**Four-axis palletizing robot arm for hire**

**Who and why**
- A rental firm hires out robots to packing lines for seasonal peaks. Each unit is moved several times a year and set up by different crews, and it runs in shifts.

**Work**
- Handle 25 kg, gripper included, out to 1800 mm from the swing axis.
- At 1400 mm out, the tool face must travel from floor level to 1150 mm above it.
- The load stays level throughout.
- Swing at least 280° at 150°/s. Turn the load at least 270° each way at 250°/s.
- Repeat within ±0.1 mm; some customers load trays.

**Must fit**
- Floor plates: four bolt holes Ø20 on a 350 mm square, four dowel holes Ø10 on a 290 mm square.
- Grippers: six M8 and two opposite Ø8 dowels, equally spaced on a 95 mm circle.
- The firm's cabinets: four three-phase 220 V servo drives, each 12 A continuous and 30 A peak, with 24 V for brakes.

**Hard use**
- Mass under 300 kg, lifted by crane.
- Indoors among cardboard dust, IP50.
- Fenced cell, ISO 10218-1. The arm must not drop when power fails.
- End stops must hold a stalled drive and a run-in at teaching speed (250 mm/s).
- Position is kept for two years in store without power. Whatever keeps it can be renewed from outside.
- Zero is restored on site with simple gauges.

**Volume and maker**
- 400 a year.
- The maker is a robot builder with machining, sheet metal, welding, moulding, printing and assembly. It can call on foundries, die casters, forges, extruders, gear shops, heat treaters and catalogue suppliers of drives.

# The design

**What the load asks**

The payload weighs 245 N. With the shoulder 180 mm ahead of the swing axis, full reach puts it 1.62 m from the shoulder, which makes 397 N m before the arm carries itself. Levelling rods will lead 31 N m of that past the drive, and the links raise the rest to an estimated 1040 to 1080 N m. So every kilogram beyond the shoulder matters, while mass in the base matters little.

**Joints, not a column**

A column with a lifting horizontal arm would keep the load level. But for 1150 mm of lift it needs more than a metre of linear guide, open to cardboard dust. A jointed arm has only rotary bearings, which are easier to seal. I choose two links of 760 mm, a shoulder 502.6 mm high, and a tool axis 125 mm ahead of the wrist. With the lower arm 78° forward and the forearm level, reach is 180 + 743 + 760 + 125 = 1808 mm. At 1400 mm out, the tool face travels from about 150 mm below the floor to 1300 mm above it.

The lower arm stands beside the turret. The forearm returns to the centre plane, so the load stays in the plane of the swing axis.

**Keeping the load level with four drives**

A motor at the wrist would need a fifth servo drive, and the cabinet has four. Two parallelograms do the job instead: post, rear rod and crank, then crank, upper rod and wrist. The crank never tilts, so neither does the wrist.

The pins must stay away from dead centre. The upper rod's lie 142 mm ahead of and 118 mm above their pivots. With the forearm 25° up, the lever is 118 cos 25° − 142 sin 25° = 47 mm, its least in work. Payload and wrist make about 48 N m there, so the rod carries 1 kN at rest. The rear rod's lever stays at about 150 mm or more.

The rods are 32 by 22 mm, with panels sunk 3 mm into both faces. That leaves about 16 000 mm⁴, so they would buckle at π² × 170 000 × 16 000 / 760² = 46 kN. Post, crank and rods are ductile iron, so a blow bends them and doesn't snap them.

**Swing: a hollow drive with a gear pair**

The cables should rise through the swing axis, because outside it they would wrap round the base. That calls for a hollow cycloidal reducer, 36.75:1. Alone, with the 11.5 N m motor, it would give 11.5 × 36.75 × 0.8 = 338 N m. A 40-tooth pinion on a 100-tooth centre gear brings the ratio to 91.9 and the torque to 845 N m, 2110 at peak. Against an estimated 190 kg m² at full reach, peak torque gives 11 rad/s², so 150°/s takes about a quarter of a second. Top speed is 175°/s.

Backlash of 0.2 mm on the gear's 100 mm radius, divided by 36.75, is ±0.05 mm at full reach. The flanks are therefore ground after hardening.

**Shoulder and elbow**

All three large axes use one 3 kW motor, which suits the 12 A drives and means one spare. The shoulder has a 111:1 cycloidal reducer rated at 1078 N m, and turns at 135°/s. The elbow has a 121:1 unit rated at 412 N m, against an estimated 350 to 395 N m, and turns at 123°/s. The reducers' own bearings carry the joints.

The elbow motor could sit at the shoulder and work through another rod. At the elbow, motor and reducer weigh 18.1 kg and cost the shoulder 18.1 × 9.81 × 0.743 = 132 N m. I accept that, because it keeps a further rod and its pivots out of the load path. A balancer would relieve the shoulder, but it is one more thing to wear in hire. The price is a shoulder with no continuous margin at full reach.

**Turning the load**

A strain-wave unit, 50:1 and 76 N m, carries the tool flange on its crossed-roller bearing. A 25 kg carton of 600 by 400 mm has 1.1 kg m², so reaching 250°/s in a quarter of a second takes 1.1 × 4.36 / 0.25 = 19 N m, and torque is ample. Its 750 W motor stands above it in the wrist and gives 300°/s at 2500 rpm.

**Castings: iron low, aluminium high**

Base and turret are grey iron. Lower arm, forearm and wrist are A356-T6; in iron, at 2.7 times the density, they would overload the shoulder. At 400 a year all are sand-cast. Lower arm and forearm are closed boxes with walls of 9 and 8 mm, which need sand cores in any mould. They have 1.5° of draft, and core openings that rubber plugs close.

The shoulder's M12 screws would crush aluminium under their heads, so each group of four bears on a 5 mm plate of wear steel. Diamond pins clock the carriers, and the screws' friction carries the torque: at the shoulder 12 × 72 kN × 0.1 × 0.064 m = 5.5 kN m, against 2.7 at peak.

**Pivots**

Each rod eye holds two 6004 bearings, a lip seal and a screwed cap. The crank hub has two NJ205 roller bearings, because the rods pull about 50 mm beside the nearer one. The wrist turns on sealed 6205s in two ears, whose seats are finished in line.

**Stops that hold a stall**

At the forward stop, peak torque and the arm's weight act together: (2695 + 1080) / 0.166 m = 23 kN. The turret's skirt round the reducer is only about 6 mm thick, so a buttress carries this into the head's thick wall. The buffers are hard rubber. The swing stop is a steel wedge in 16 mm of rubber, keyed into the base. The rubber takes a run-in, and the steel behind it limits a stall.

With the lower arm 52° forward, a stalled elbow puts an estimated 3.9 kN into the rear rod, so the post has two dowels besides its screws. At the forward stop the rod's lever shrinks from 236 to 149 mm and the force grows to 6.2 kN; dowels and screws have still to be worked out for that.

**Cables and air**

Six cables from the rear connector and an air tube from beside it are clamped in the base and on the turret's crown, with about a metre lying free between. So 160° of swing twists them about 160° a metre, under the 180° that torsion cable bears. Two trunks and an air tube go on through four saddles to a box on the forearm, where keyed plugs feed elbow and wrist motors, and a spare socket and three air fittings serve a gripper.

**Assembly and service**

The base stands on a frame that is open below. The turret, with its swing reducer and gear, is lowered on and screwed from inside; then come harness and covers. Motors and arms follow, and the rods go on last. Threads in turret and lower arm take M12 eye bolts. A Ø6 pin zeroes swing and shoulder; a blade in milled notches zeroes elbow and flange. With the rods on, the near screws of the elbow box are reached only with the forearm 20° down.

**Check against the brief**

- Reach of 1800 mm: met, 1808 mm. 25 kg out there: to be tested, because the estimated 1040 to 1080 N m take the shoulder's whole continuous rating of 1078, and the elbow may have only 4% to spare. First the torques must be worked out from weighed parts and the firm's cycle, and from them the reducers' life in shifts, which isn't shown yet. If they come out too high, the links must be lighter or the drives larger. The controller must also ease its ramps to spare the swing bearing.
- Height at 1400 mm: met, −150 to 1300 mm.
- Level load: met in geometry by equal links; sag under load is to be tested.
- Swing: met, 320° at 175°/s. Load turn: met, 360° each way at 300°/s.
- Repeatability ±0.1 mm: to be tested; the swing gears use half of it.
- Floor and gripper patterns: met, Ø20 on a 350 mm and Ø10 on a 290 mm square; six M8 and two Ø8 on 95 mm. Cabinet: met, with the drives for elbow and load turn limited to 4.2 A continuous and 13 A peak.
- Mass: met, 256 kg. Crane: met; an M12 eye bolt carries 340 kg in a straight pull.
- IP50: to be tested at base, drives, pivots and elbow box. The box lets dust in at its cover, corners, tie slot and cable entries, so it serves only as a guard. What dust could harm in it is two junctions, six plugs and a capped socket, and all of these are dust-tight by themselves, at IP67. Earth studs and air manifold take no harm. The crew brushes the box out before it unplugs anything.
- ISO 10218-1: to be assessed. No drop when power fails: to be tested; every motor has a spring-applied brake, but the shoulder's must hold 1080 / 111 = 9.7 N m, and its torque has yet to be specified.
- Stops: missed at the forearm's lower end and on the load's turn, which have none; only the controller limits them. Before release both need a stop that holds a stalled drive and a run-in at teaching speed, and the flange's must still allow 270° each way. That is 540° in all, more than one turn, so a loose dog has to be worked out between the fixed one and the flange's. The others are to be tested, and won't hold a crash at full speed, so the fence must enclose the full circle of arm, gripper and load, also behind the base, which costs floor space. Before release the crews' setup drawing must show it at least 180 + 760 + 760 + 125 + 361 = 2186 mm from the swing axis for a centred carton of 600 by 400 mm, and further out for anything wider. A shoulder stalled forward at peak torque presses the rear rod on the arm's hub and springs it an estimated 2 mm. This stays open until the hub is relieved there or the buffer made stiffer. The model still lacks the stops at the forearm's lower end and on the load's turn, and the setup drawing with the fence is still to be made.
- Stored position: met, 8.5 Ah / 0.4 mA = 2.4 years; the cell's cap unscrews from outside.
- Zeroing by gauges: met on all four axes.
- 400 a year: suits sand casting; not costed.

design.py (build123d, millimetres) builds the pieces and their assembly, and ends with product, the parts list, where each made piece names the folder of its shop programs. Its other words: bodies: what moves as one, the first standing still; joins: how the copies of a body hold; joints: a tree, each at 0 in the pose drawn; loops: pins that close a linkage; couples: gears, screws, belts and cables; cables: drawn only; order: each copy with the way it comes from, and how far; show: about six seconds of the product at work; stands: false if it is held, hung or bolted down; mounted: what a wall, door or bench holds; carries: the load of its use; yearly: how many are made in a year; spec: the ratings, loads, sizes and flows of such a product; drives: what moves each axis; tools: tool points with their payload; unit: two parts of one bought reducer or screw. Part 1 of 4:

FILE: design.py
"""Four-axis palletizing robot, 25 kg at 1800 mm.

Base and turret are drawn in the product's frame. The other links are drawn lying down about their own pivot:
X forward, Y up and Z toward the side that carries the rods (the near side).
"""
import math
from dataclasses import dataclass
from functools import cache

from build123d import *


# ---------------------------------------------------------------- Axes
SHOULDER_X, SHOULDER_Z = 180, 502.6
ARM_LENGTH = FOREARM_LENGTH = ROD_LENGTH = 760
WRIST_OUT, WRIST_DROP = 125, 165
REAR_PIVOT = (-255, 100)  # the rear rod's pins, from J2 and from J3
FRONT_PIVOT = (142, 118)  # the upper rod's pins, from J3 and from the wrist pivot

HERE, FLIP = Location(), Rot(180, 0, 0)
SHOULDER = Pos(SHOULDER_X, 0, SHOULDER_Z) * Rot(90, 0, 0)
ELBOW = SHOULDER * Pos(0, ARM_LENGTH)
WRIST = ELBOW * Pos(FOREARM_LENGTH, 0)
J4_AXIS = Pos(WRIST_OUT, 0) * Rot(-90, 0, 0)  # in the wrist, Z up

# ---------------------------------------------------------------- Shop sizes
DRAFT = 1.5
SLOPE = math.tan(math.radians(DRAFT))
LEAD_IN = 0.5
SLIP = 0.04  # comes off a spigot that slides into its seat
# Each bearing has one tight ring at most, which is pressed on the bench; the other slides, so no press passes through the balls.
GRIP = 0.012  # comes off a tight outer ring's seat (N7)
SLIDE = 0.014  # comes off a sliding inner ring's journal (g6), and goes onto a sliding outer ring's seat (H7)
RING_CORD, RING_GROOVE = 2, (2.8, 1.6)  # O-rings: cord; groove width and depth
DRILL_POINT = 0.3  # of the diameter, 118 degrees
PITCH = {3: 0.5, 4: 0.7, 5: 0.8, 6: 1, 8: 1.25, 10: 1.5, 12: 1.75}
TAP_DRILL = {3: 2.5, 4: 3.3, 5: 4.2, 6: 5, 8: 6.8, 10: 8.5, 12: 10.2}
CLEAR = {3: 3.4, 4: 4.5, 5: 5.5, 6: 6.6, 8: 9, 10: 11, 12: 13.5}
CAP_HEAD = {4: (7, 3), 5: (8.5, 4), 6: (10, 5), 8: (13, 6), 10: (16, 8), 12: (18, 10)}  # ISO 4762: head, key
# Screws that clamp only sheet or a thin washer have a serrated lock washer, about as wide as the head
LOCK_WASHER, LOCK_T = {4: (4.3, 7), 5: (5.3, 9), 6: (6.4, 10), 8: (8.4, 13)}, {4: 0.5, 5: 0.6, 6: 0.7, 8: 0.8}  # Schnorr S: bore, outside; pressed flat


# ---------------------------------------------------------------- Features
@dataclass(frozen=True)
class Holes:
    """Like holes. Each place lies on the face, with its Z pointing out of the metal."""

    places: list
    d: float
    depth: float
    kind: str = "through"  # or tapped, tapped through, reamed, flat
    counterbore: tuple = ()  # diameter, depth
    countersink: float = 0
    fine: float = 0  # the pitch, if it isn't coarse
    passage: float = 0  # how deep the drill goes, if it runs on into a room

    @property
    def pitch(self):
        return self.fine or PITCH.get(self.d, 1)

    @property
    def drill_d(self):
        if "tapped" in self.kind:
            return self.d - self.fine if self.fine else TAP_DRILL[self.d]
        return self.d - 0.2 if self.kind == "reamed" else self.d

    @property
    def drill_depth(self):
        return self.passage or self.depth + {"tapped": math.ceil(2 * self.pitch), "reamed": 2}.get(self.kind, 0)

    def section(self):
        r, core = self.d / 2, self.drill_d / 2
        mouth = [(r, 0)]
        if self.counterbore:
            mouth = [(self.counterbore[0] / 2, 0), (self.counterbore[0] / 2, -self.counterbore[1]), (r, -self.counterbore[1])]
        if self.countersink:
            mouth = [(self.countersink / 2, 0), (r, r - self.countersink / 2)]
        floor = [(0, -self.depth)]
        if self.kind in ("tapped", "reamed"):
            floor = [(core, -self.depth), (core, -self.drill_depth), (0, -self.drill_depth - DRILL_POINT * self.drill_d)]
        return [(0, 1), (mouth[0][0], 1), *mouth[1 - bool(self.countersink):], (r, -self.depth), *floor]


@dataclass(frozen=True)
class Seat:
    """Bored steps (diameter, depth from the face), the widest first, each with a lead-in."""

    places: list
    steps: list

    def section(self):
        corners, top = [(0, 1), (self.steps[0][0] / 2 + LEAD_IN, 1)], 0
        for d, depth in self.steps:
            corners += [(d / 2 + LEAD_IN, -top), (d / 2, -top - LEAD_IN), (d / 2, -depth)]
            top = depth
        return [*corners, (0, -top)]


@dataclass(frozen=True)
class Groove:
    """For an O-ring of this bore, round each place. The ring is stuck in with grease."""

    places: list
    bore: float

    @property
    def radii(self):
        return [(self.bore + RING_CORD + way * RING_GROOVE[0]) / 2 for way in (-1, 1)]

    def section(self):
        inner, outer = self.radii
        return [(inner, 1), (outer, 1), (outer, -RING_GROOVE[1]), (inner, -RING_GROOVE[1])]


ZERO_PIN, NOTCH = 6, (4, 6)  # the zeroing gauge's pin and blade; a notch's way in from the rim, and its depth


def cut_notch(place):
    """A slot in a rim, open toward the place's X, as wide as the blade of the zeroing gauge."""
    inward, depth = NOTCH
    radius = ZERO_PIN / 2
    cut_above(place * Pos(0, 0, -depth), [(inward, -radius), (inward, radius), (radius - inward, radius), (radius - inward, -radius)], depth + 1)
    machine(Holes([place * Pos(radius - inward, 0)], ZERO_PIN, depth, "flat"))


def grease_ports(places, wall):
    """M10x1, for a DIN 906 plug or a grease nipple."""
    return Holes(places, 10, 11, "tapped", fine=1, passage=wall + 1)


def polar(radius, angle, centre=(0, 0)):
    return centre[0] + radius * math.cos(math.radians(angle)), centre[1] + radius * math.sin(math.radians(angle))


def circle_of(count, diameter, start=0, centre=(0, 0)):
    return [polar(diameter / 2, start + 360 * k / count, centre) for k in range(count)]


def corners_of(width, height, centre=(0, 0)):
    return [(centre[0] + u * width / 2, centre[1] + v * height / 2) for u, v in ((1, 1), (-1, 1), (-1, -1), (1, -1))]


def on_top(z, points=((0, 0),), frame=HERE):
    return [frame * Pos(x, y, z) for x, y in points]


def underneath(z, points=((0, 0),), frame=HERE):
    return [frame * Pos(x, y, z) * FLIP for x, y in points]


def outline(corners, plane=Plane.XY):
    """A face through corners (x, y) or (x, y, radius)."""
    points, stops = [Vector(*c[:2]) for c in corners], []
    for k, corner in enumerate(corners):
        here, radius = points[k], corner[2] if len(corner) > 2 else 0
        back, on = (points[k - 1] - here).normalized(), (points[(k + 1) % len(points)] - here).normalized()
        half = math.radians(back.get_angle(on)) / 2
        reach = radius / math.tan(half) if radius else 0
        crown = here + (back + on).normalized() * (radius / math.sin(half) - radius) if radius else None
        stops.append((here + back * reach, crown, here + on * reach))
    edges = []
    for (start, crown, end), following in zip(stops, stops[1:] + stops[:1]):
        edges += [Edge.make_three_point_arc(start, crown, end)] if crown else []
        edges.append(Edge.make_line(end, following[0]))
    return Face(Wire(edges)).moved(plane.location)


def turned(corners, angle=360):
    """A solid of revolution about Z through corners (r, z) or (r, z, radius)."""
    return Solid.revolve(outline(corners, Plane.XZ), angle, Axis.Z)


def barrel(radius, z0, z1, parting, round0=0, round1=0, at=(0, 0)):
    """A round boss along Z that has its draft from the parting, where its radius holds."""
    side = [(radius - SLOPE * abs(z - parting), z, r) for z, r in ((z0, round0), (z1, round1))]
    return Pos(*at) * turned([(0, z0), side[0], *[(radius, parting)] * (z0 < parting < z1), side[1], (0, z1)])


def inset(corners, amount):
    """An outline moved inward, with its radii following."""
    way, points, out = math.copysign(1, area(corners)), [Vector(*c[:2]) for c in corners], []
    for k, here in enumerate(points):
        into, on = (here - points[k - 1]).normalized(), (points[(k + 1) % len(points)] - here).normalized()
        moved = here + Vector(0, 0, way).cross(into + on) * (amount / (1 + into.dot(on)))
        out.append((moved.X, moved.Y, *(max(r - amount * way * math.copysign(1, into.cross(on).Z), 1) for r in corners[k][2:])))
    return out


def tapered(corners, z0, z1, edge=0, draft=DRAFT):
    """An outline drawn from z0 to z1, narrowing by the draft, with its far edge rounded."""
    narrow = inset(corners, abs(z1 - z0) * math.tan(math.radians(draft)))
    with BuildPart() as part:
        loft([outline(corners, Plane.XY.offset(z0)), outline(narrow, Plane.XY.offset(z1))], ruled=True)
        if edge:
            fillet(part.edges().group_by(Axis.Z)[-1 if z1 > z0 else 0], edge)
    return part.part.solid()


def drafted(corners, z0, z1, parting, edge=0):
    """An outline with its draft to both sides of the parting."""
    return tapered(corners, parting, z0, edge).fuse(tapered(corners, parting, z1, edge))


def area(corners):
    return sum(a[0] * b[1] - a[1] * b[0] for a, b in zip(corners, corners[1:] + corners[:1])) / 2


def eased(rows, count):
    """Rows at even steps of their first size, on curves through the given ones that never overshoot."""
    rates = [[(v - u) / (b[0] - a[0]) for u, v in zip(a, b)] for a, b in zip(rows, rows[1:])]
    slopes = [rates[0], *([2 * p * q / (p + q) if p * q > 0 else 0 for p, q in zip(a, b)] for a, b in zip(rates, rates[1:])), rates[-1]]
    out = []
    for i in range(count):
        s = rows[0][0] + (rows[-1][0] - rows[0][0]) * i / (count - 1)
        k = max(j for j in range(len(rates)) if rows[j][0] <= s)
        h = rows[k + 1][0] - rows[k][0]
        t = (s - rows[k][0]) / h
        out.append([(1 + 2 * t) * (1 - t) ** 2 * a + t * (1 - t) ** 2 * h * p + t * t * (3 - 2 * t) * b + t * t * (t - 1) * h * q for a, b, p, q in zip(rows[k], rows[k + 1], slopes[k], slopes[k + 1])])
    return out


def machine(*features):
    """Cuts seats and holes into the piece that is being built."""
    add([place * cutter for feature in features for cutter in [turned(feature.section())] for place in feature.places], mode=Mode.SUBTRACT)


def cut_above(place, corners, height=12):
    """Mills a flat: takes away what stands above a place, within an outline."""
    extrude(place * outline(corners), height, dir=Plane(place).z_dir, mode=Mode.SUBTRACT)


# ---------------------------------------------------------------- Bought units, by catalogue
@dataclass(frozen=True)
class Motor:
    frame: float
    pilot: float
    bolt_circle: float
    screw: int
    flange: float
    ends: tuple  # of stator, brake and encoder, behind the flange face
    cap: float
    shaft: float
    shaft_length: float
    shoulder: float
    key: float
    plugs: tuple  # power and encoder: behind the face, diameter, reach from the axis


@dataclass(frozen=True)
class Reducer:
    """A solid cycloidal reducer. Z runs from the face of its flange to the output."""

    flange: float
    flange_t: float
    bolt_circle: float
    bolts: int
    screw: int
    body: float
    output: float
    length: float
    output_screw: int
    output_screws: list
    ratio: int


CARRIER_POSTS = (90, 210, 330)


def clusters(radius, spread, inner=0, posts=CARRIER_POSTS):
    """Three groups of screws, one over each post of a reducer's carrier."""
    group = [(radius, -spread), (radius, 0), (radius, spread)] + [(inner, 0)] * bool(inner)
    return [polar(r, post + a) for post in posts for r, a in group]


BIG_MOTOR = Motor(130, 110, 145, 8, 12, (100, 128, 173), 88, 22, 55, 5, 6, ((70, 30, 116), (150, 26, 80)))
SMALL_MOTOR = Motor(80, 70, 90, 5, 8, (82, 108, 130), 56, 19, 35, 3, 6, ((62, 16, 60), (119, 13, 52)))
J2_CLUSTER, J3_CLUSTER = (69, 16, 50), (54, 20)
J2_REDUCER = Reducer(244, 18, 226, 12, 12, 208, 182, 84, 12, clusters(*J2_CLUSTER), 111)
J3_REDUCER = Reducer(190, 20, 175, 16, 8, 160, 135, 63, 10, clusters(*J3_CLUSTER), 121)
REDUCER_SPIGOT = 8
MOTOR_TO_REDUCER = 70
# Bores of the O-rings that lie in the made pieces' faces. Rings round a carrier's bore and grease way keep its screws dry
MOTOR_RING, J4_MOTOR_RING, J4_CASE_RING, J1_CARRIER_RING, TUBE_RING, CENTRE_RING, PORT_RING = 115, 74, 106, 178, 71, 32, 14
GREASE_WAY = 10
# A carrier is centred by its spigot and clocked by a diamond pin, whose lands face along the bolt circle
DOWEL_ANGLE, DIAMOND_SHANK, DIAMOND_LAND, DIAMOND_WAIST = 30, 8.02, 2, 6

# ---------------------------------------------------------------- Base
BASE_BOLTS, BASE_DOWELS = 350, 290
BASE_PARTING, BASE_UNDERSIDE, PLATE_TOP, FOOT_TOP, FOOT_INSIDE = 18, 10, 26, 34, 130
PLATE_CORNER, PLATE_WAIST = (220, 220, 55), (0, 184, 750)
CARRIER_Z, BASE_TOP, BASE_ROOF = 180, 183, 157
BELL = [(189, BASE_PARTING), (188.8, 27), (171, 34, 30), (131, 110, 270), (127, CARRIER_Z, 9)]
BELL_INSIDE = [(166, BASE_UNDERSIDE), (165.5, 22, 12), (120, 108, 150), (116, BASE_ROOF, 14)]
BOX_BACK, BOX_HALF, BOX_TOP, BASE_WALL, BOX_RIM = -240, 110, 160, 12, 16
BOX_MIDDLE = (BASE_UNDERSIDE + BOX_TOP) / 2
BOX_WINDOW = (110, 176)
STOP_BLOCK = [(-128, 22, 8), (-204, 66, 12), (-222, 36, 10), (-190, 0, 10), (-222, -36, 10), (-204, -66, 12), (-128, -22, 8)]
STOP_BLOCK_TOP, J1_STOP_X, J1_STOP_SCREWS = 244, -172, [(-10, 0), (10, 0)]
STOP_KEYWAY, STOP_KEYWAY_LENGTH = (20, 6.5), 100  # width and depth of the slot along the block, which takes the J1 stop's tongue
J1_ZERO_AT = [(-136, 0)]
J1_DRAIN_ANGLE, J1_DRAIN_R, J1_DRAIN_Z, J1_DRAIN_MOUTH = 50, 71, 167, 127.5
CLAMP_SIZE, CLAMP_SCREWS, CLAMP_SUNK = (30, 86, 33), [(0, -33), (0, 33)], 4  # one half of a harness clamp
CLAMP_PAD = (36, 92, 8)  # under the box's roof, where a tap's chuck clears the bell's mouth
BASE_CLAMP = Pos(-140, 0, BOX_TOP - BASE_WALL - CLAMP_PAD[2]) * FLIP
BASE_EARTH_AT = [polar(75, 150)]
COVER_D, COVER_T = 368, 2
TUBE_D, TUBE_BORE, TUBE_FLANGE, TUBE_TOP = 60, 50, (76, 5), 334
J1_CARRIER_D, J1_CASE_D, J1_CASE_Z, J1_SPIGOT = 199, 248, 204, (210, 6.6)
J1_CARRIER_SCREWS, J1_CARRIER_DOWEL = clusters(71, 22), [polar(71, DOWEL_ANGLE)]
J1_CASE_SCREWS = circle_of(16, 230, 11.25)

BACK_FACE = Pos(BOX_BACK, 0, BOX_MIDDLE) * Rot(0, -90, 0)  # X up, Z rearward
J1_STOP = Pos(J1_STOP_X, 0, STOP_BLOCK_TOP) * Rot(0, 0, 180)  # X rearward
PLATE_SCREWS = [(x, y) for x in (-58, 0, 58) for y in (-98, 98)]
BASE_SEAT = Seat(on_top(BASE_TOP), [(J1_CARRIER_D, BASE_TOP - CARRIER_Z), (TUBE_FLANGE[0] + 1, BASE_TOP - CARRIER_Z + TUBE_FLANGE[1]), (TUBE_D, BASE_TOP - BASE_ROOF)])
BASE_CARRIER_HOLES = Holes(underneath(BASE_ROOF, J1_CARRIER_SCREWS), CLEAR[12], CARRIER_Z - BASE_ROOF, counterbore=(22, 2))
BASE_DOWEL = Holes(on_top(CARRIER_Z, J1_CARRIER_DOWEL), 8, 10, "reamed")
BASE_BOLT_HOLES = Holes(on_top(FOOT_TOP, corners_of(BASE_BOLTS, BASE_BOLTS)), 20, FOOT_TOP, counterbore=(34, 2))
BASE_DOWEL_HOLES = Holes(underneath(0, corners_of(BASE_DOWELS, BASE_DOWELS)), 10, FOOT_TOP)
COVER_SEAT = Seat(underneath(BASE_UNDERSIDE), [(COVER_D + 2, COVER_T)])
COVER_SCREWS = circle_of(6, 354)
COVER_TAPS = Holes(underneath(BASE_UNDERSIDE + COVER_T, COVER_SCREWS), 5, 10, "tapped")
PLATE_TAPS = Holes(on_top(0, PLATE_SCREWS, BACK_FACE), 5, 11, "tapped")
J1_STOP_TAPS = Holes(on_top(-STOP_KEYWAY[1], J1_STOP_SCREWS, J1_STOP), 10, 24, "tapped")
BASE_ZERO_HOLE = Holes(on_top(STOP_BLOCK_TOP - STOP_KEYWAY[1], J1_ZERO_AT), ZERO_PIN, 12, "reamed")
BASE_GROOVE = Groove(on_top(CARRIER_Z), J1_CARRIER_RING)
# J1's grease goes in at the base's side, up through carrier and cycloid stage, and out at the turret's deck.
J1_GREASE_WAY = Holes(on_top(CARRIER_Z, [polar(J1_DRAIN_R, J1_DRAIN_ANGLE)]), GREASE_WAY, CARRIER_Z - J1_DRAIN_Z + GREASE_WAY / 2, "flat")
J1_DRAIN = grease_ports([Rot(0, 0, J1_DRAIN_ANGLE) * Pos(J1_DRAIN_MOUTH, 0, J1_DRAIN_Z) * Rot(0, 90, 0)], J1_DRAIN_MOUTH - J1_DRAIN_R - GREASE_WAY / 4)
BASE_PORT_GROOVE = Groove(J1_GREASE_WAY.places, PORT_RING)
BASE_CLAMP_TAPS = Holes(on_top(0, CLAMP_SCREWS, BASE_CLAMP), 6, 10, "tapped")
BASE_EARTH_FLAT = Holes(underneath(BASE_ROOF, BASE_EARTH_AT), 34, 2, "flat")  # left bare
BASE_EARTH_TAP = Holes(underneath(BASE_ROOF + BASE_EARTH_FLAT.depth, BASE_EARTH_AT), 5, 11, "tapped")

# ---------------------------------------------------------------- Turret
TURRET_Z, DECK_Z, DECK_CROWN, MOTOR_SEAT_Z = 246, 341, 350, 346
TURRET_SIDE = [(145, TURRET_Z), (145, 269, 4), (124, 272, 4), (123, 303, 3), (117, 305, 2), (116, DECK_Z, 5), (42, 346, 4), (39, DECK_CROWN, 2)]
GEAR_ROOM_R, GEAR_ROOM_TOP = 104, 304
HEAD_R, HEAD_NEAR, J2_SEAT = 130, 56, 26
HEAD_FAR = J2_SEAT - MOTOR_TO_REDUCER
HEAD_ROOM = (92, -20)  # radius, floor
GUSSET = [(-135, -20, 10), (-135, -238, 6), (-66, -238, 6), (111, -67, 40), (60, 0, 10)]  # from J2
GUSSET_POCKET = [(-116, -72, 6), (-116, -156, 8), (3, -156, 10), (3, -135, 10), (-76, -126, 110)]
GUSSET_SIDES, GUSSET_WEB, TURRET_BLEND = (-41, 53), 9, 2
POST_PAD = (42, 280, 342, 150)  # half width, bottom, top, face
POST_MIDDLE = 311
LUG_TOP, LUG_SIDES = 5, (24, 52)
STOP_LUG = [(112, LUG_TOP + 2, 3), (188, LUG_TOP + 2, 3), (188, -17, 5), (124, -46, 10), (105, -52, 3)]
# A buttress behind the front lug takes the stop's load past the thin skirt round the reducer, into the head's thick wall
BUTTRESS_ROOT, BUTTRESS_TIP, BUTTRESS_TOP = 125, 185, LUG_TOP + 2.5  # its back slopes from the parting at the root to the lug's side at the tip
BUTTRESS = [(112, 26, 3), (124, 26, 3), (HEAD_R, BUTTRESS_TOP, 14), (BUTTRESS_TIP, BUTTRESS_TOP, 3), (BUTTRESS_TIP, -14, 5), (112, -38, 3)]
J2_BUFFER_R, REAR_LUG_ANGLE = 166, 138
BUFFER_SIZE, BUFFER_SCREWS = (40, 28, 16), [(-10, 0), (10, 0)]  # of hard rubber, 90 Shore A
ZERO_POST, ZERO_POST_SIDES = [(-12, 120, 3), (12, 120, 3), (9, 166, 3), (-9, 166, 3)], (-3, 9)
DOG, DOG_HALF = [(135, 249, 2), (166, 249, 3), (166, 266, 3), (135, 266, 2)], 17
GEAR_MODULE, GEAR_TEETH, PINION_TEETH, J1_RATIO = 2, 100, 40, 36.75
J1_MOTOR_ANGLE = 105
J1_MOTOR_AT = polar(GEAR_MODULE * (GEAR_TEETH + PINION_TEETH) / 2, J1_MOTOR_ANGLE)
J1_MOTOR = Pos(*J1_MOTOR_AT, MOTOR_SEAT_Z) * Rot(0, 0, J1_MOTOR_ANGLE - 90)  # Z up
MOTOR_BOSS = [(56, -80, 6), (57, -46, 20), (83, -22, 8)]  # under the motor's face
PINION_ROOM = (48, 275)  # radius, floor
SLEEVE_BEARING, TUBE_SEAL = (80, 100, 10), (TUBE_D, 75, 8)  # 6816 and its lip seal
SLEEVE_FLOAT = 1  # room above the bearing's outer ring
J1_PORTS_AT = [(-60, -65)]
J2_ZERO_AT = [(0, 156)]  # one pin passes through the turret's post into the lower arm's fin
HARNESS_PAD = (-80, 40, 36, DECK_CROWN + 1)  # middle, length, half width, top
HARNESS_BRACKET = Pos(HARNESS_PAD[0], 0, HARNESS_PAD[3]) * Rot(0, 0, -90)  # Y toward the J1 axis
BRACKET_SCREWS = [(-23, 0), (23, 0)]
TURRET_BRACKET = Pos(0, -106, POST_PAD[2])

POST_FACE = Pos(0, -POST_PAD[3], POST_MIDDLE) * Rot(90, 0, 0)
POST_SPAN, DOWEL_D = 58, 10  # the dowels stand between the screws, and share the rear rod's moment with them
POST_SCREWS, POST_DOWELS = corners_of(POST_SPAN, 38), [(-POST_SPAN / 2, 0), (POST_SPAN / 2, 0)]
POST_NOTCH = POST_FACE * Pos(POST_PAD[0], 0)  # to lever the post off its dowels
FRONT_BUFFER = SHOULDER * Pos(J2_BUFFER_R, LUG_TOP, sum(LUG_SIDES) / 2) * Rot(-90, 0, 0)
REAR_LUG = Rot(0, 0, REAR_LUG_ANGLE) * FLIP
REAR_BUFFER = SHOULDER * REAR_LUG * Pos(J2_BUFFER_R, LUG_TOP, -sum(LUG_SIDES) / 2) * Rot(-90, 0, 0)
BIG_MOTOR_SCREWS = circle_of(4, BIG_MOTOR.bolt_circle, 45)
TURRET_SEAT = Seat(underneath(TURRET_Z), [(J1_SPIGOT[0], 26)])  # the centre gear goes in through it
SLEEVE_SEAT = Seat(underneath(GEAR_ROOM_TOP), [(SLEEVE_BEARING[1] + SLIDE, SLEEVE_BEARING[2] + SLEEVE_FLOAT), (92, 13), (TUBE_SEAL[1], 22), (TUBE_D + 4, TUBE_TOP + 2 - GEAR_ROOM_TOP), (TUBE_BORE + 4, DECK_CROWN - GEAR_ROOM_TOP)])
J1_CASE_TAPS = Holes(underneath(TURRET_Z, J1_CASE_SCREWS), 10, 21, "tapped")
J1_MOTOR_SEAT = Seat(on_top(0, frame=J1_MOTOR), [(BIG_MOTOR.pilot, 7)])
J1_MOTOR_TAPS = Holes(on_top(0, BIG_MOTOR_SCREWS, J1_MOTOR), 8, 15, "tapped")
J1_GREASE_PORTS = grease_ports(on_top(DECK_Z, J1_PORTS_AT), DECK_Z - GEAR_ROOM_TOP)
TURRET_BRACKET_TAPS = Holes(on_top(0, BRACKET_SCREWS, TURRET_BRACKET), 8, 15, "tapped")
HEAD_SEAT = Seat(on_top(HEAD_NEAR, frame=SHOULDER), [(J2_REDUCER.flange + 2, HEAD_NEAR - J2_SEAT), (J2_REDUCER.body, HEAD_NEAR - J2_SEAT + REDUCER_SPIGOT + 1)])
J2_CASE_TAPS = Holes(on_top(J2_SEAT, circle_of(J2_REDUCER.bolts, J2_REDUCER.bolt_circle, 15), SHOULDER), J2_REDUCER.screw, 26, "tapped")
J2_MOTOR_SEAT = Seat(underneath(HEAD_FAR, frame=SHOULDER), [(BIG_MOTOR.pilot, HEAD_ROOM[1] - HEAD_FAR)])
J2_MOTOR_TAPS = Holes(underneath(HEAD_FAR, BIG_MOTOR_SCREWS, SHOULDER), 8, 15, "tapped")
J2_GREASE_PORT = grease_ports(underneath(HEAD_FAR, [(0, 80)], SHOULDER), HEAD_ROOM[1] - HEAD_FAR)
POST_TAPS = Holes(on_top(0, POST_SCREWS, POST_FACE), 8, 16, "tapped")
POST_DOWEL_HOLES = Holes(on_top(0, POST_DOWELS, POST_FACE), DOWEL_D, 10, "reamed")
FRONT_BUFFER_TAPS = Holes(on_top(0, BUFFER_SCREWS, FRONT_BUFFER), 5, 12, "tapped")
REAR_BUFFER_TAPS = Holes(on_top(0, BUFFER_SCREWS, REAR_BUFFER), 5, 12, "tapped")
J1_MOTOR_GROOVE, J2_MOTOR_GROOVE = Groove(J1_MOTOR_SEAT.places, MOTOR_RING), Groove(J2_MOTOR_SEAT.places, MOTOR_RING)
HARNESS_BRACKET_TAPS = Holes(on_top(0, BRACKET_SCREWS, HARNESS_BRACKET), 8, 15, "tapped")
J1_ZERO_HOLE = Holes(underneath(TURRET_Z, J1_ZERO_AT), ZERO_PIN, 26, "reamed")
J2_ZERO_HOLE = Holes(on_top(ZERO_POST_SIDES[1], J2_ZERO_AT, SHOULDER), ZERO_PIN, 13, "reamed")
TURRET_LIFTING_TAP = Holes(on_top(SHOULDER_Z + HEAD_R, [(SHOULDER_X, 24)]), 12, 26, "tapped", counterbore=(32, 3))  # for a DIN 580 eye bolt

# ---------------------------------------------------------------- Lower arm
ARM_PARTING, ARM_HUB_FACE, ARM_WALL, ARM_INNER_CHAMFER = 137, 58, 9, (20, 24)
ARM_ROWS = [  # along, rear edge, front edge, inner face, outer face, chamfer across, chamfer deep
    (0, -130, 130, 98, 172, 10, 18),
    (40, -128, 127, 98, 172, 11, 19),
    (100, -121, 113, 98, 173, 17, 24),
    (163, -115, 96, 100, 186, 21, 27),
    (260, -106, 76, 107, 204, 22, 27),
    (385, -103, 73, 107, 205, 22, 28),
    (511, -103, 73, 90, 190, 22, 28),
    (595, -102, 77, 72, 166, 22, 25),
    (665, -101, 90, 68, 163, 21, 22),
    (725, -102, 100, 68, 163, 16, 22),
    (ARM_LENGTH, -102, 102, 68, 163, 14, 22),
]
ARM_ROOM = (80, 680)
ARM_MIDDLE = -16
HUB_RECESS, HEAD_RECESS = (110, 138), (82, 111)  # radius, floor
J2_FACE, J3_SEAT = J2_SEAT + J2_REDUCER.length, 22
J3_FACE = J3_SEAT + J3_REDUCER.length
PILOT_DEPTH = 7
ARM_PADS = [(208, 208), (547, 194)]  # along, face
ARM_FIN = [(-20, 140, 3), (8.5, 140, 3), (20, 197, 3), (-36, 197, 3)]  # each flank lies flat on its buffer at the end of J2's travel
FIN_WEB = [(-40, 114, 3), (26, 118, 3), (14, 190, 3), (-30, 190, 3)]  # ties the fin to the hub
ARM_FIN_END = 12
ARM_RIB = (90, 16, 6, (-8, 168))  # ties both walls together behind the fin
ZERO_PAD = [(90, -22, 2), (112, -13, 3), (112, 13, 3), (90, 22, 2)]
CORE_PLUG_D, ARM_CORE_HOLES = 40, [(250, 102), (400, 102), (560, 70)]  # along, face
ELBOW_IN_ARM = Pos(0, ARM_LENGTH)
CRANK_SHAFT_SCREWS = circle_of(6, 66)
J2_DOWEL, J3_DOWEL = [polar(66, DOWEL_ANGLE)], [polar(50, DOWEL_ANGLE)]
J3_PORT_R, J3_PORT_LEAN = 52, 10  # it leans outward, so that key and grease gun pass the crank's hub
J3_GREASE_WAY = [(0, (HEAD_RECESS[1] - J3_FACE) * math.tan(math.radians(J3_PORT_LEAN)) - J3_PORT_R)]
ARM_TOP = ELBOW_IN_ARM * Pos(0, 96, 96) * Rot(-90, 0, 0)  # the lifting eye's flat, over the upright robot's centre of mass
ARM_TOP_FLAT, ARM_TOP_END = 76, 111  # width, and where it ends

ARM_J2_SEAT = Seat(underneath(J2_FACE - PILOT_DEPTH), [(J2_REDUCER.output, PILOT_DEPTH)])
ARM_J3_SEAT = Seat(underneath(J3_FACE - PILOT_DEPTH, frame=ELBOW_IN_ARM), [(J3_REDUCER.output, PILOT_DEPTH)])
ARM_J2_FLOOR = Seat(on_top(HUB_RECESS[1] + 2), [(196, 2)])
ARM_J3_FLOOR = Seat(on_top(HEAD_RECESS[1] + 2, frame=ELBOW_IN_ARM), [(148, 2), (30, 8)])
ARM_J2_HOLES = Holes(on_top(HUB_RECESS[1], J2_REDUCER.output_screws), CLEAR[J2_REDUCER.output_screw], HUB_RECESS[1] - J2_FACE)
ARM_J3_HOLES = Holes(on_top(HEAD_RECESS[1], J3_REDUCER.output_screws, ELBOW_IN_ARM), CLEAR[J3_REDUCER.output_screw], HEAD_RECESS[1] - J3_FACE)
ARM_DOWELS = Holes(underneath(J2_FACE, J2_DOWEL) + underneath(J3_FACE, J3_DOWEL, ELBOW_IN_ARM), 8, 10, "reamed")
ARM_J2_PORT = grease_ports(on_top(HUB_RECESS[1]), HUB_RECESS[1] - J2_FACE)
ARM_J3_PORT = grease_ports([ELBOW_IN_ARM * Pos(0, -J3_PORT_R, HEAD_RECESS[1]) * Rot(J3_PORT_LEAN, 0, 0)], HEAD_RECESS[1] - J3_FACE + 1)
ARM_J2_GROOVE, ARM_J3_GROOVE = Groove(underneath(J2_FACE), J2_REDUCER.output - 12), Groove(underneath(J3_FACE, frame=ELBOW_IN_ARM), J3_REDUCER.output - 10)
ARM_CENTRE_GROOVES = Groove(ARM_J2_GROOVE.places + ARM_J3_GROOVE.places, CENTRE_RING)
ARM_PORT_GROOVE = Groove(underneath(J3_FACE, J3_GREASE_WAY, ELBOW_IN_ARM), PORT_RING)
ARM_LIFTING_TAP = Holes([ARM_TOP], 12, 22, "tapped")  # for a DIN 580 eye bolt, 340 kg
ARM_ZERO_HOLE = Holes(underneath(ARM_FIN_END, J2_ZERO_AT), ZERO_PIN, 15, "reamed")
ARM_ZERO_SLOT = ELBOW_IN_ARM * Pos(ZERO_PAD[1][0], 0, ARM_HUB_FACE + 1) * FLIP
ZERO_TAP = Holes([ELBOW_IN_ARM * Pos(ZERO_PAD[1][0], 0, 72) * Rot(0, 90, 0)], 6, 8, "tapped")  # for the zeroing gauge
CRANK_SHAFT_TAPS = Holes(on_top(HEAD_RECESS[1], CRANK_SHAFT_SCREWS, ELBOW_IN_ARM), 8, 16, "tapped")
ARM_BRACKETS = [Pos(ARM_MIDDLE, along, face) for along, face in ARM_PADS]
ARM_BRACKET_TAPS = Holes([place for pad in ARM_BRACKETS for place in on_top(0, BRACKET_SCREWS, pad)], 8, 15, "tapped")
ARM_CORE_SEATS = Seat([Pos(ARM_MIDDLE, along, face) * FLIP for along, face in ARM_CORE_HOLES], [(CORE_PLUG_D, 26)])

# ---------------------------------------------------------------- Forearm
ROOT_R, NOSE_R, FOREARM_HALF, FOREARM_WALL = 104, 38, 47, 8
ROOT_NEAR, ROOT_FAR, ROOT_ROOM = 55, J3_SEAT - MOTOR_TO_REDUCER, (74, -24)  # room: radius, floor
NOSE_BOSS = (43, 50)  # radius, face
FOREARM_TILT = math.degrees(math.asin((ROOT_R - NOSE_R) / FOREARM_LENGTH))
BELLY_R = 2300
FOREARM_CHAMFER, FOREARM_CHAMFER_FROM = (26, 24), 140  # across, high
FOREARM_ROOM = (76, 718)
FOREARM_CORE_HOLES, FOREARM_CORE_FACE = [(200, 10), (390, 16), (590, 11)], -FOREARM_HALF - 1
SPINE = Rot(0, 0, -FOREARM_TILT) * Pos(0, ROOT_R) * Rot(-90, 0, 0)  # on the forearm's back: X along it, Z up, Y to the far side
MAST_PAD, BOX_PAD, CLIP_PADS = (0, 76, 5), (185, 72, 11), [(402, 18, 9), (630, 18, 10)]  # middle, length, height
STOP_PAD = (400, 6, 54)
WRIST_PIN_D, CLIP_SCREWS = 25, [(0, -14), (0, 14)]
MAST = SPINE * Pos(MAST_PAD[0], 0, MAST_PAD[2])
ELBOW_BOX = SPINE * Pos(BOX_PAD[0], 0, BOX_PAD[2])
FOREARM_CLIPS = [SPINE * Pos(along, 0, height) for along, _, height in CLIP_PADS]
SPINE_PADS = [(MAST_PAD, 22, 12), (BOX_PAD, 46, 26), (CLIP_PADS[0], 21, 6), (CLIP_PADS[1], 21, 6)]  # with half width, and depth in the back
TRAY_SCREWS, STOP_SCREWS = corners_of(48, 64), [(-10, 10), (10, 10)]

ROOT_SEAT = Seat(on_top(ROOT_NEAR), [(J3_REDUCER.flange + 1, ROOT_NEAR - J3_SEAT), (J3_REDUCER.body, ROOT_NEAR - J3_SEAT + REDUCER_SPIGOT + 1)])
J3_CASE_TAPS = Holes(on_top(J3_SEAT, circle_of(J3_REDUCER.bolts, J3_REDUCER.bolt_circle, 11.25)), 8, 17, "tapped")
J3_MOTOR_SEAT = Seat(underneath(ROOT_FAR), [(BIG_MOTOR.pilot, ROOT_ROOM[1] - ROOT_FAR)])
J3_MOTOR_TAPS = Holes(underneath(ROOT_FAR, BIG_MOTOR_SCREWS), 8, 15, "tapped")
J3_VENT = grease_ports([Pos(-ROOT_R, 0, -10) * Rot(0, -90, 0)], ROOT_R - ROOT_ROOM[0] + 1)
NOSE_BORE = Seat(on_top(NOSE_BOSS[1], [(FOREARM_LENGTH, 0)]), [(WRIST_PIN_D, 2 * NOSE_BOSS[1])])
STOP_TAPS = Holes(on_top(0, STOP_SCREWS, Pos(*STOP_PAD)), 8, 17, "tapped")
MAST_TAPS = Holes(on_top(0, BRACKET_SCREWS, MAST), 8, 15, "tapped")
TRAY_TAPS = Holes(on_top(0, TRAY_SCREWS, ELBOW_BOX), 6, 12, "tapped")
FOREARM_CLIP_TAPS = Holes([place for clip in FOREARM_CLIPS for place in on_top(0, CLIP_SCREWS, clip)], 4, 9, "tapped")
FOREARM_CORE_SEATS = Seat(underneath(FOREARM_CORE_FACE, FOREARM_CORE_HOLES), [(CORE_PLUG_D, 17)])
J3_MOTOR_GROOVE = Groove(J3_MOTOR_SEAT.places, MOTOR_RING)
FOREARM_ZERO_SLOT = Pos(ZERO_PAD[1][0], 0, ROOT_NEAR - 1)

# ---------------------------------------------------------------- Wrist
WRIST_HALF, WRIST_INSIDE, WRIST_FRONT, WRIST_BOTTOM, WRIST_FLOOR, WRIST_RIM = 88, 68, 210, -88, -70, -40
EAR_R, EAR_INSIDE, EAR_FACE, WRIST_BOSS_FACE = 48, 53, 95, 92
WRIST_SIDE = [(-32, -28, 10), (42, WRIST_BOTTOM, 10), (WRIST_FRONT, WRIST_BOTTOM, 5), (WRIST_FRONT, -12, 120), (168, 158, 33), (112, 141, 20), (66, 58, 150), (-24, 34, 12)]
WRIST_WINDOW = [(62, -37, 7), (151, -37, 10), (151, 84, 15), (62, 10, 12)]
WRIST_CHEEK = [(0, -20, 8), (46, -60, 8), (100, -60, 4), (100, WRIST_RIM - 6, 4), (68, WRIST_RIM + 4, 30), (26, 34, 8)]  # the far wall's rise to its ear
WRIST_SWEEP = [(-110, WRIST_RIM), (24, WRIST_RIM, 60), (60, 60, 200), (66, 180), (-110, 180)]  # the front wall's top edge: across, up
J4_SEAT, J4_MOTOR_Z, J4_BOSS_D = -93, -68, 142
J4_CASE, J4_FLANGE, J4_SPIGOT, J4_OUTPUT, J4_RATIO = 112, (138, 12), (100, 5), (90, 48), 50
J4_CASE_SCREWS, J4_OUTPUT_SCREWS = circle_of(12, 125, 15), circle_of(8, 55)
WRIST_BEARING_Z = 70
WRIST_CAP_SCREWS, WRIST_ROD_PIN_SCREWS = circle_of(4, 68), circle_of(4, 48, 45)
PIN_SHANK = 28
WRIST_BRACKET = Pos(WRIST_OUT, -58, -WRIST_HALF + 2) * FLIP
WRIST_BRACKET_SCREWS = [(-14, 0), (14, 0)]

BIG_BEARING, ROD_BEARING = (25, 52, 15), (20, 42, 12)  # 6205 or NJ205, and 6004
EAR_BORES = Seat(on_top(EAR_FACE) + underneath(-EAR_FACE), [(BIG_BEARING[1] + SLIDE, EAR_FACE - EAR_INSIDE)])  # finished in line
EAR_TAPS = Holes(on_top(EAR_FACE, WRIST_CAP_SCREWS) + underneath(-EAR_FACE, WRIST_CAP_SCREWS), 5, 12, "tapped")
WRIST_PIN_SEAT = Seat(on_top(WRIST_BOSS_FACE, [FRONT_PIVOT]), [(PIN_SHANK, 13)])
WRIST_PIN_TAPS = Holes(on_top(WRIST_BOSS_FACE, WRIST_ROD_PIN_SCREWS, Pos(*FRONT_PIVOT)), 5, 12, "tapped")
J4_SEATS = Seat(underneath(J4_SEAT, frame=J4_AXIS), [(J4_SPIGOT[0], J4_SPIGOT[1] + 1), (SMALL_MOTOR.pilot, J4_MOTOR_Z - J4_SEAT)])
J4_CASE_TAPS = Holes(underneath(J4_SEAT, J4_CASE_SCREWS, J4_AXIS), 6, 15, "tapped")
J4_MOTOR_TAPS = Holes(on_top(J4_MOTOR_Z, circle_of(4, SMALL_MOTOR.bolt_circle, 45), J4_AXIS), 5, 11, "tapped")
WRIST_BRACKET_TAPS = Holes(on_top(0, WRIST_BRACKET_SCREWS, WRIST_BRACKET), 5, 11, "tapped")
J4_MOTOR_GROOVE, J4_CASE_GROOVE = Groove(on_top(J4_MOTOR_Z, frame=J4_AXIS), J4_MOTOR_RING), Groove(J4_SEATS.places, J4_CASE_RING)
WRIST_GAUGE_TAP = Holes([Pos(WRIST_FRONT, -49, -21) * Rot(0, 90, 0)], 4, 8, "tapped")  # for the zeroing gauge

# ---------------------------------------------------------------- Post, crank and rods
EYE_R, PIN_EYE, ROD_EYE = 32.5, (148, 197), (106, 146)  # the eyes' faces
EYE_SCREWS = circle_of(4, 52)
POST_PARTING, POST_BAR, POST_FACE_Z = 167, (156, 178), 186
POST_EYE = (SHOULDER_X + REAR_PIVOT[0], SHOULDER_Z + REAR_PIVOT[1] - POST_MIDDLE)
POST_OUTLINE = [(-20, -24, 9), (-20, 14, 9), (POST_EYE[0] + 19, 14, 9), (POST_EYE[0] + 19, POST_EYE[1], 9), (POST_EYE[0] - 19, POST_EYE[1], 9), (POST_EYE[0] - 19, -24, 46)]
CRANK_PARTING, CRANK_WEB, CRANK_HUB, CRANK_HUB_R = 183, (171, 195), (160, 213), (53, 44)
CRANK_OUTLINE = [(-270, 77, 12), (-150, 53, 300), (-30, -22, 20), (42, -30, 20), (164, 106, 10), (152, 148, 10), (-40, 188, 640), (-267, 124, 12)]
CRANK_WINDOW = [(-221, 99, 10), (-130, 82, 250), (-52, 36, 10), (-24, 72, 60), (38, 72, 60), (64, 46, 10), (91, 74, 24), (91, 126, 20), (-40, 148, 480)]
CRANK_CAP_SCREWS = circle_of(6, 68, 30)
ROD_PARTING, ROD_BAR, ROD_BOW = sum(ROD_EYE) / 2, (115, 137), 5
ROD_OUTLINE = [(8, -26, 7), (70, -19, 300), (ROD_LENGTH / 2, -18 - ROD_BOW, 6000), (ROD_LENGTH - 70, -19, 300), (ROD_LENGTH - 8, -26, 7),
               (ROD_LENGTH - 8, 25, 7), (ROD_LENGTH - 70, 15, 300), (ROD_LENGTH / 2, 14 - ROD_BOW, 6000), (70, 15, 300), (8, 25, 7)]
ROD_PANEL = [(min(max(x, 36), ROD_LENGTH - 36), y * 0.84 if r == 7 else y, r + 2 if r == 7 else r / 2) for x, y, r in ROD_OUTLINE]
RIM, PANEL, BLEND = 5, 3, 4  # the raised edge of the links' faces, how far their panels are sunk, the fillet at their eyes
POST_PANEL = [(POST_EYE[0] + 13, -4, 6), (POST_EYE[0] + 13, POST_EYE[1] - 42, 6), (POST_EYE[0] - 13, POST_EYE[1] - 42, 6), (POST_EYE[0] - 13, 12, 12)]
LIP, ROD_SEAL, CRANK_SEAL = 8, (25, 35, 7), (32, 45, 7)

POST_BORE = Seat(on_top(PIN_EYE[1], [POST_EYE]), [(PIN_SHANK, PIN_EYE[1] - PIN_EYE[0])])
POST_PIN_TAPS = Holes(on_top(PIN_EYE[1], EYE_SCREWS, Pos(*POST_EYE)), 4, 9, "tapped")
POST_HOLES = Holes(on_top(POST_FACE_Z, POST_SCREWS), CLEAR[8], POST_FACE_Z - POST_PAD[3], counterbore=(14.5, 9))
POST_DOWEL_SOCKETS = Holes(underneath(POST_PAD[3], POST_DOWELS), DOWEL_D, 11, "reamed")
CRANK_BORES = Seat(on_top(PIN_EYE[1], [REAR_PIVOT, FRONT_PIVOT]), POST_BORE.steps)
CRANK_PIN_TAPS = Holes([place for eye in (REAR_PIVOT, FRONT_PIVOT) for place in on_top(PIN_EYE[1], EYE_SCREWS, Pos(*eye))], 4, 9, "tapped")
CRANK_SEAT = Seat(on_top(CRANK_HUB[1]), [(BIG_BEARING[1] - GRIP, CRANK_HUB[1] - CRANK_HUB[0] - LIP), (CRANK_SEAL[1], CRANK_HUB[1] - CRANK_HUB[0])])
CRANK_CAP_TAPS = Holes(on_top(CRANK_HUB[1], CRANK_CAP_SCREWS), 4, 9, "tapped")
ROD_STEPS = [(ROD_BEARING[1] - GRIP, ROD_EYE[1] - ROD_EYE[0] - LIP), (ROD_SEAL[1], ROD_EYE[1] - ROD_EYE[0])]
ROD_TOOLING_HOLES = Holes(on_top(ROD_BAR[1] - PANEL, [(52, -1), (ROD_LENGTH - 52, -1)]), CLEAR[5], ROD_BAR[1] - ROD_BAR[0] - 2 * PANEL)  # hold the rod on the mill
REAR_ROD_MOUTHS = underneath(ROD_EYE[0], [(0, 0), (ROD_LENGTH, 0)])  # where the caps sit
UPPER_ROD_MOUTHS = underneath(ROD_EYE[0]) + on_top(ROD_EYE[1], [(ROD_LENGTH, 0)])


def rod_features(mouths):
    return Seat(mouths, ROD_STEPS), Holes([place for mouth in mouths for place in on_top(0, EYE_SCREWS, mouth)], 4, 9, "tapped")


# ================================================================ Castings
# Each has a skin, which takes machining stock on its fitting faces, and a room, which is cored.
def rounded_box(width, height, radius, centre=(0, 0)):
    return [(x, y, radius) for x, y in corners_of(width, height, centre)]


def base_box(back, wall=0):
    """The box behind the bell, or with a wall the room in it."""
    half, top, bottom = BOX_HALF - wall, BOX_TOP - wall, BASE_UNDERSIDE + wall
    side = [(half - SLOPE * (BASE_PARTING - bottom), bottom, 3), *[(half, BASE_PARTING)] * (not wall), (half - SLOPE * (top - BASE_PARTING), top, 14 - wall / 2)]
    section = outline(side + [(-y, *rest) for y, *rest in side[::-1]], Plane.YZ.offset(back))
    return Solid.extrude(section, (-back, 0, 0))


@cache
def base_skin(stock=0):
    plate = [(*polar(math.hypot(x, y), math.degrees(math.atan2(y, x)) + 90 * k), r) for k in range(4) for x, y, r in (PLATE_CORNER, PLATE_WAIST)]
    with BuildPart() as feet:
        add(drafted(plate, -stock, FOOT_TOP, BASE_PARTING))
        far = 2 * FOOT_INSIDE
        arm = [(far, FOOT_INSIDE), (FOOT_INSIDE, FOOT_INSIDE, 26), (FOOT_INSIDE, far)]
        cross = [(*polar(math.hypot(*c[:2]), math.degrees(math.atan2(c[1], c[0])) + 90 * k), *c[2:]) for k in range(4) for c in arm]
        add(tapered(cross, FOOT_TOP + 1, PLATE_TOP, draft=10), mode=Mode.SUBTRACT)
        add(tapered(cross, -6, BASE_UNDERSIDE, draft=3), mode=Mode.SUBTRACT)
    with BuildPart() as skin:
        add(turned([(0, BASE_PARTING), *BELL, (113, CARRIER_Z), (112, BASE_TOP + stock), (0, BASE_TOP + stock)]))
        add(base_box(BOX_BACK - stock))
        fillet([edge for edge in skin.edges(Select.NEW) if edge.center().Z > FOOT_TOP + 2], 10)
        add(feet.part)
        add(tapered(STOP_BLOCK, BOX_TOP - 4, STOP_BLOCK_TOP + stock, draft=2))
        add(tapered(rounded_box(24, 40, 4, (STOP_BLOCK[0][0], 0)), BOX_TOP - 4, CARRIER_Z - 3))
    return skin.part


@cache
def base_room(past=1):
    with BuildPart() as room:
        add(turned([(0, -past), (BELL_INSIDE[0][0] + SLOPE * (BASE_UNDERSIDE + past), -past), *BELL_INSIDE[1:], (0, BASE_ROOF)]))
        add(base_box(BOX_BACK + BOX_RIM, BASE_WALL))
        extrude(BACK_FACE * outline(rounded_box(*BOX_WINDOW, 10), Plane.XY.offset(past)), BOX_RIM + past + 1, dir=(1, 0, 0))
        add(BASE_CLAMP * tapered(rounded_box(*CLAMP_PAD[:2], 4), -CLAMP_PAD[2], 0, draft=5), mode=Mode.SUBTRACT)
    return room.part


def make_base():
    with BuildPart() as base:
        add(base_skin())
        add(base_room(), mode=Mode.SUBTRACT)
        cut_above(J1_STOP * Pos(0, 0, -STOP_KEYWAY[1]), corners_of(STOP_KEYWAY_LENGTH, STOP_KEYWAY[0]))
        machine(BASE_SEAT, COVER_SEAT, BASE_CARRIER_HOLES, BASE_DOWEL, BASE_BOLT_HOLES, BASE_DOWEL_HOLES, COVER_TAPS, PLATE_TAPS, J1_STOP_TAPS, BASE_ZERO_HOLE)
        machine(BASE_GROOVE, BASE_PORT_GROOVE, J1_GREASE_WAY, J1_DRAIN, BASE_CLAMP_TAPS, BASE_EARTH_FLAT, BASE_EARTH_TAP)
    return base.part

@cache
def turret_skin(stock=0):
    half, bottom, top, face = POST_PAD
    with BuildPart() as gusset:
        add(drafted(GUSSET, *GUSSET_SIDES, 0, 4))
        for side in GUSSET_SIDES:
            add(tapered(GUSSET_POCKET, side + math.copysign(1, side), math.copysign(GUSSET_WEB, side), draft=2), mode=Mode.SUBTRACT)
    with BuildPart() as buttress:
        add(tapered(BUTTRESS, LUG_SIDES[1] - 8, 0))
        split(bisect_by=Plane((BUTTRESS_ROOT, 0, 0), z_dir=(-LUG_SIDES[0], 0, BUTTRESS_TIP - BUTTRESS_ROOT)))
    with BuildPart() as head:
        add(barrel(HEAD_R, HEAD_FAR - stock, HEAD_NEAR + stock, 0))
        add(drafted(STOP_LUG, *LUG_SIDES, sum(LUG_SIDES) / 2, 1.5))
        fillet(head.edges(Select.NEW), 3)
        add([buttress.part, REAR_LUG * drafted(STOP_LUG, -LUG_SIDES[1], 4, 0, 1.5), drafted(ZERO_POST, *ZERO_POST_SIDES, 0, 1.5)])
    with BuildPart() as skin:
        add(turned([(0, TURRET_Z - stock), (TURRET_SIDE[0][0], TURRET_Z - stock), *TURRET_SIDE[1:], (0, DECK_CROWN)]))
        for web in (SHOULDER * gusset.part.solid(), Rot(90, 0, 0) * drafted(DOG, -DOG_HALF, DOG_HALF, 0, 1.5)):
            add(web)
            fillet(skin.edges(Select.NEW), TURRET_BLEND)
        add(SHOULDER * head.part.solid())
        grow = SLOPE * face
        pad = rounded_box(2 * (half + grow), top - bottom + 2 * grow + 2, 8, (0, POST_MIDDLE + 1))
        add(Rot(90, 0, 0) * tapered(pad, 0, face + stock))
        middle, length, half_width, pad_top = HARNESS_PAD
        add(Rot(90, 0, 0) * drafted(rounded_box(length, 20, 3, (middle, pad_top - 7)), -half_width, half_width, 0))
        add(J1_MOTOR * turned([(0, MOTOR_BOSS[0][1]), *MOTOR_BOSS, (MOTOR_BOSS[-1][0], stock), (0, stock)]))
    return skin.part


@cache
def turret_gear_room(past=1):
    with BuildPart() as room:
        add(turned([(0, TURRET_Z - past), (GEAR_ROOM_R - 2, TURRET_Z - past), (GEAR_ROOM_R - 2, 262), (GEAR_ROOM_R + 2, 274), (GEAR_ROOM_R + 2, GEAR_ROOM_TOP, 3), (0, GEAR_ROOM_TOP)]))
        add(barrel(PINION_ROOM[0], PINION_ROOM[1], MOTOR_SEAT_Z + past, MOTOR_SEAT_Z + past, 4, at=J1_MOTOR_AT))
    return room.part


def head_room(radius, floor, face):
    return barrel(radius, floor, face, face, 6)


LUG_FLAT = corners_of(50, 100, (2, 0))
BRACKET_FLAT = corners_of(200, 64, (0, -14))
PORT_FLATS = Holes(on_top(DECK_Z + 4, J1_PORTS_AT), 20, 4, "flat")


def make_turret():
    with BuildPart() as turret:
        add(turret_skin())
        add([turret_gear_room(), SHOULDER * head_room(*HEAD_ROOM, HEAD_NEAR + 1)], mode=Mode.SUBTRACT)
        cut_above(TURRET_BRACKET, BRACKET_FLAT)
        cut_above(HARNESS_BRACKET, corners_of(2 * HARNESS_PAD[2] + 4, HARNESS_PAD[1] + 4))
        for place in (FRONT_BUFFER, REAR_BUFFER):
            cut_above(place, LUG_FLAT, 5)
        machine(TURRET_SEAT, SLEEVE_SEAT, J1_MOTOR_SEAT, HEAD_SEAT, J2_MOTOR_SEAT, PORT_FLATS)
        machine(J1_CASE_TAPS, J1_MOTOR_TAPS, J1_GREASE_PORTS, TURRET_BRACKET_TAPS, J2_CASE_TAPS, J2_MOTOR_TAPS, J2_GREASE_PORT)
        machine(POST_TAPS, POST_DOWEL_HOLES, FRONT_BUFFER_TAPS, REAR_BUFFER_TAPS, HARNESS_BRACKET_TAPS)
        machine(J1_MOTOR_GROOVE, J2_MOTOR_GROOVE, J1_ZERO_HOLE, J2_ZERO_HOLE, TURRET_LIFTING_TAP)
        cut_notch(POST_NOTCH)
    return turret.part


def arm_flank(edge, inner, outer, across, deep):
    """One side of the lower arm's section, from the inner face to the outer."""
    way, low, high = math.copysign(1, edge), inner + ARM_INNER_CHAMFER[1], outer - deep
    return [(edge - way * ARM_INNER_CHAMFER[0], inner, 5), (edge - way * SLOPE * (ARM_PARTING - low), low, 5), (edge, ARM_PARTING),
            (edge - way * SLOPE * (high - ARM_PARTING), high, 5), (edge - way * across, outer, 5)]


@cache
def arm_skin(stock=0):
    bosses, recesses = [], []
    for (along, _, radius, inner, outer, *corner), turn in ((ARM_ROWS[0], 180), (ARM_ROWS[-1], 0)):
        bosses.append(Pos(0, along) * Rot(0, 0, turn) * turned([(0, inner), *arm_flank(radius, inner, outer, *corner), (0, outer)], 180))
        bosses.append(barrel(radius - 1.5, ARM_HUB_FACE, inner + 26, ARM_PARTING, 1.5, at=(0, along)))
    bosses += [tapered(rounded_box(90, 38, 12, (ARM_MIDDLE, along)), face - 26, face + stock, draft=4) for along, face in ARM_PADS]
    bosses += [barrel(29, face - stock, face + 18, face + 18, at=(ARM_MIDDLE, along)) for along, face in ARM_CORE_HOLES]
    bosses += [tapered(ARM_FIN, 112, ARM_FIN_END, 1.5, 1), tapered(FIN_WEB, 112, ARM_HUB_FACE + 3, 1.5), ELBOW_IN_ARM * tapered(ZERO_PAD, 84, ARM_HUB_FACE + 1, 1)]
    for (radius, floor), frame, reducer, face in ((HUB_RECESS, HERE, J2_REDUCER, J2_FACE), (HEAD_RECESS, ELBOW_IN_ARM, J3_REDUCER, J3_FACE)):
        recesses.append(frame * barrel(radius + 0.5, floor + 2, 190, 190, 6))
        recesses.append(frame * barrel(reducer.body / 2 + 6, ARM_HUB_FACE - 1, face - PILOT_DEPTH, ARM_HUB_FACE - 1, 0, 3))
    rows = eased(ARM_ROWS, 20)
    for _ in range(3):  # the flanks run on past both axes, so that they meet the hubs without a wave
        rows = [[2 * rows[0][0] - rows[1][0], *rows[0][1:]], *rows, [2 * rows[-1][0] - rows[-2][0], *rows[-1][1:]]]
    sections = [outline(arm_flank(front, *rest) + arm_flank(rear, *rest)[::-1], Plane.XZ.offset(-along)) for along, rear, front, *rest in rows]
    with BuildPart() as skin:
        loft(sections, clean=False)
        split(bisect_by=Plane.XZ, keep=Keep.BOTTOM)
        split(bisect_by=Plane.XZ.offset(-ARM_LENGTH))
        add(bosses, clean=False)
        add(recesses, clean=False, mode=Mode.SUBTRACT)
    return skin.part


@cache
def arm_room():
    sections = []
    for along, rear, front, inner, outer, across, deep in eased(ARM_ROWS, 20):
        if ARM_ROOM[0] <= round(along) <= ARM_ROOM[1]:
            x0, x1, z0, z1 = rear + ARM_WALL, front - ARM_WALL, inner + ARM_WALL, outer - ARM_WALL
            corners = [(x0 + 16, z0), (x1 - 16, z0), (x1, z0 + 20), (x1, z1 - 23), (x1 - 18, z1), (x0 + 18, z1), (x0, z1 - 23), (x0, z0 + 20)]
            sections.append(outline([(*c, 8) for c in corners], Plane.XZ.offset(-along)))
    with BuildPart() as room:
        loft(sections)
        for radius, along in ((HUB_RECESS[0], 0), (J3_REDUCER.body / 2 + 6, ARM_LENGTH)):  # the walls round both reducers
            with Locations((0, along, ARM_PARTING)):
                Cylinder(radius + ARM_WALL + 1, 200, mode=Mode.SUBTRACT)
        for along, face in ARM_PADS:  # metal for the brackets' threads
            add(tapered(rounded_box(80, 30, 12, (ARM_MIDDLE, along)), face, face - 25, draft=8), mode=Mode.SUBTRACT)
        add(tapered(rounded_box(*ARM_RIB), ARM_ROWS[3][3], ARM_ROWS[3][4]), mode=Mode.SUBTRACT)
    return room.part


def make_lower_arm():
    with BuildPart() as arm:
        add(arm_skin(), clean=False)
        add(arm_room(), clean=False, mode=Mode.SUBTRACT)
        machine(ARM_J2_SEAT, ARM_J3_SEAT, ARM_J2_FLOOR, ARM_J3_FLOOR, ARM_CORE_SEATS,
                ARM_J2_HOLES, ARM_J3_HOLES, ARM_DOWELS, ARM_J2_PORT, ARM_J3_PORT, CRANK_SHAFT_TAPS, ARM_BRACKET_TAPS, ZERO_TAP,
                ARM_J2_GROOVE, ARM_J3_GROOVE, ARM_CENTRE_GROOVES, ARM_PORT_GROOVE, ARM_LIFTING_TAP, ARM_ZERO_HOLE)
        cut_above(ARM_TOP, corners_of(ARM_TOP_FLAT, 60, (0, ARM_TOP.position.Z - ARM_TOP_END + 30)))
        cut_notch(ARM_ZERO_SLOT)
    return arm.part


def forearm_edges():
    """The forearm's straight back and its arched belly."""
    nose = (FOREARM_LENGTH, 0)
    back = Edge.make_line(polar(ROOT_R, 90 - FOREARM_TILT), polar(NOSE_R, 90 - FOREARM_TILT, nose))
    x = ((BELLY_R + ROOT_R) ** 2 - (BELLY_R + NOSE_R) ** 2 + FOREARM_LENGTH**2) / (2 * FOREARM_LENGTH)
    centre = Vector(x, -math.sqrt((BELLY_R + ROOT_R) ** 2 - x**2))
    belly = Edge.make_three_point_arc(*(centre + (Vector(end, 0) - centre).normalized() * BELLY_R for end in (0, FOREARM_LENGTH / 2, FOREARM_LENGTH)))
    return back, belly


def forearm_heights(x):
    return [edge.intersect(Plane.YZ.offset(x))[0].Y for edge in forearm_edges()]
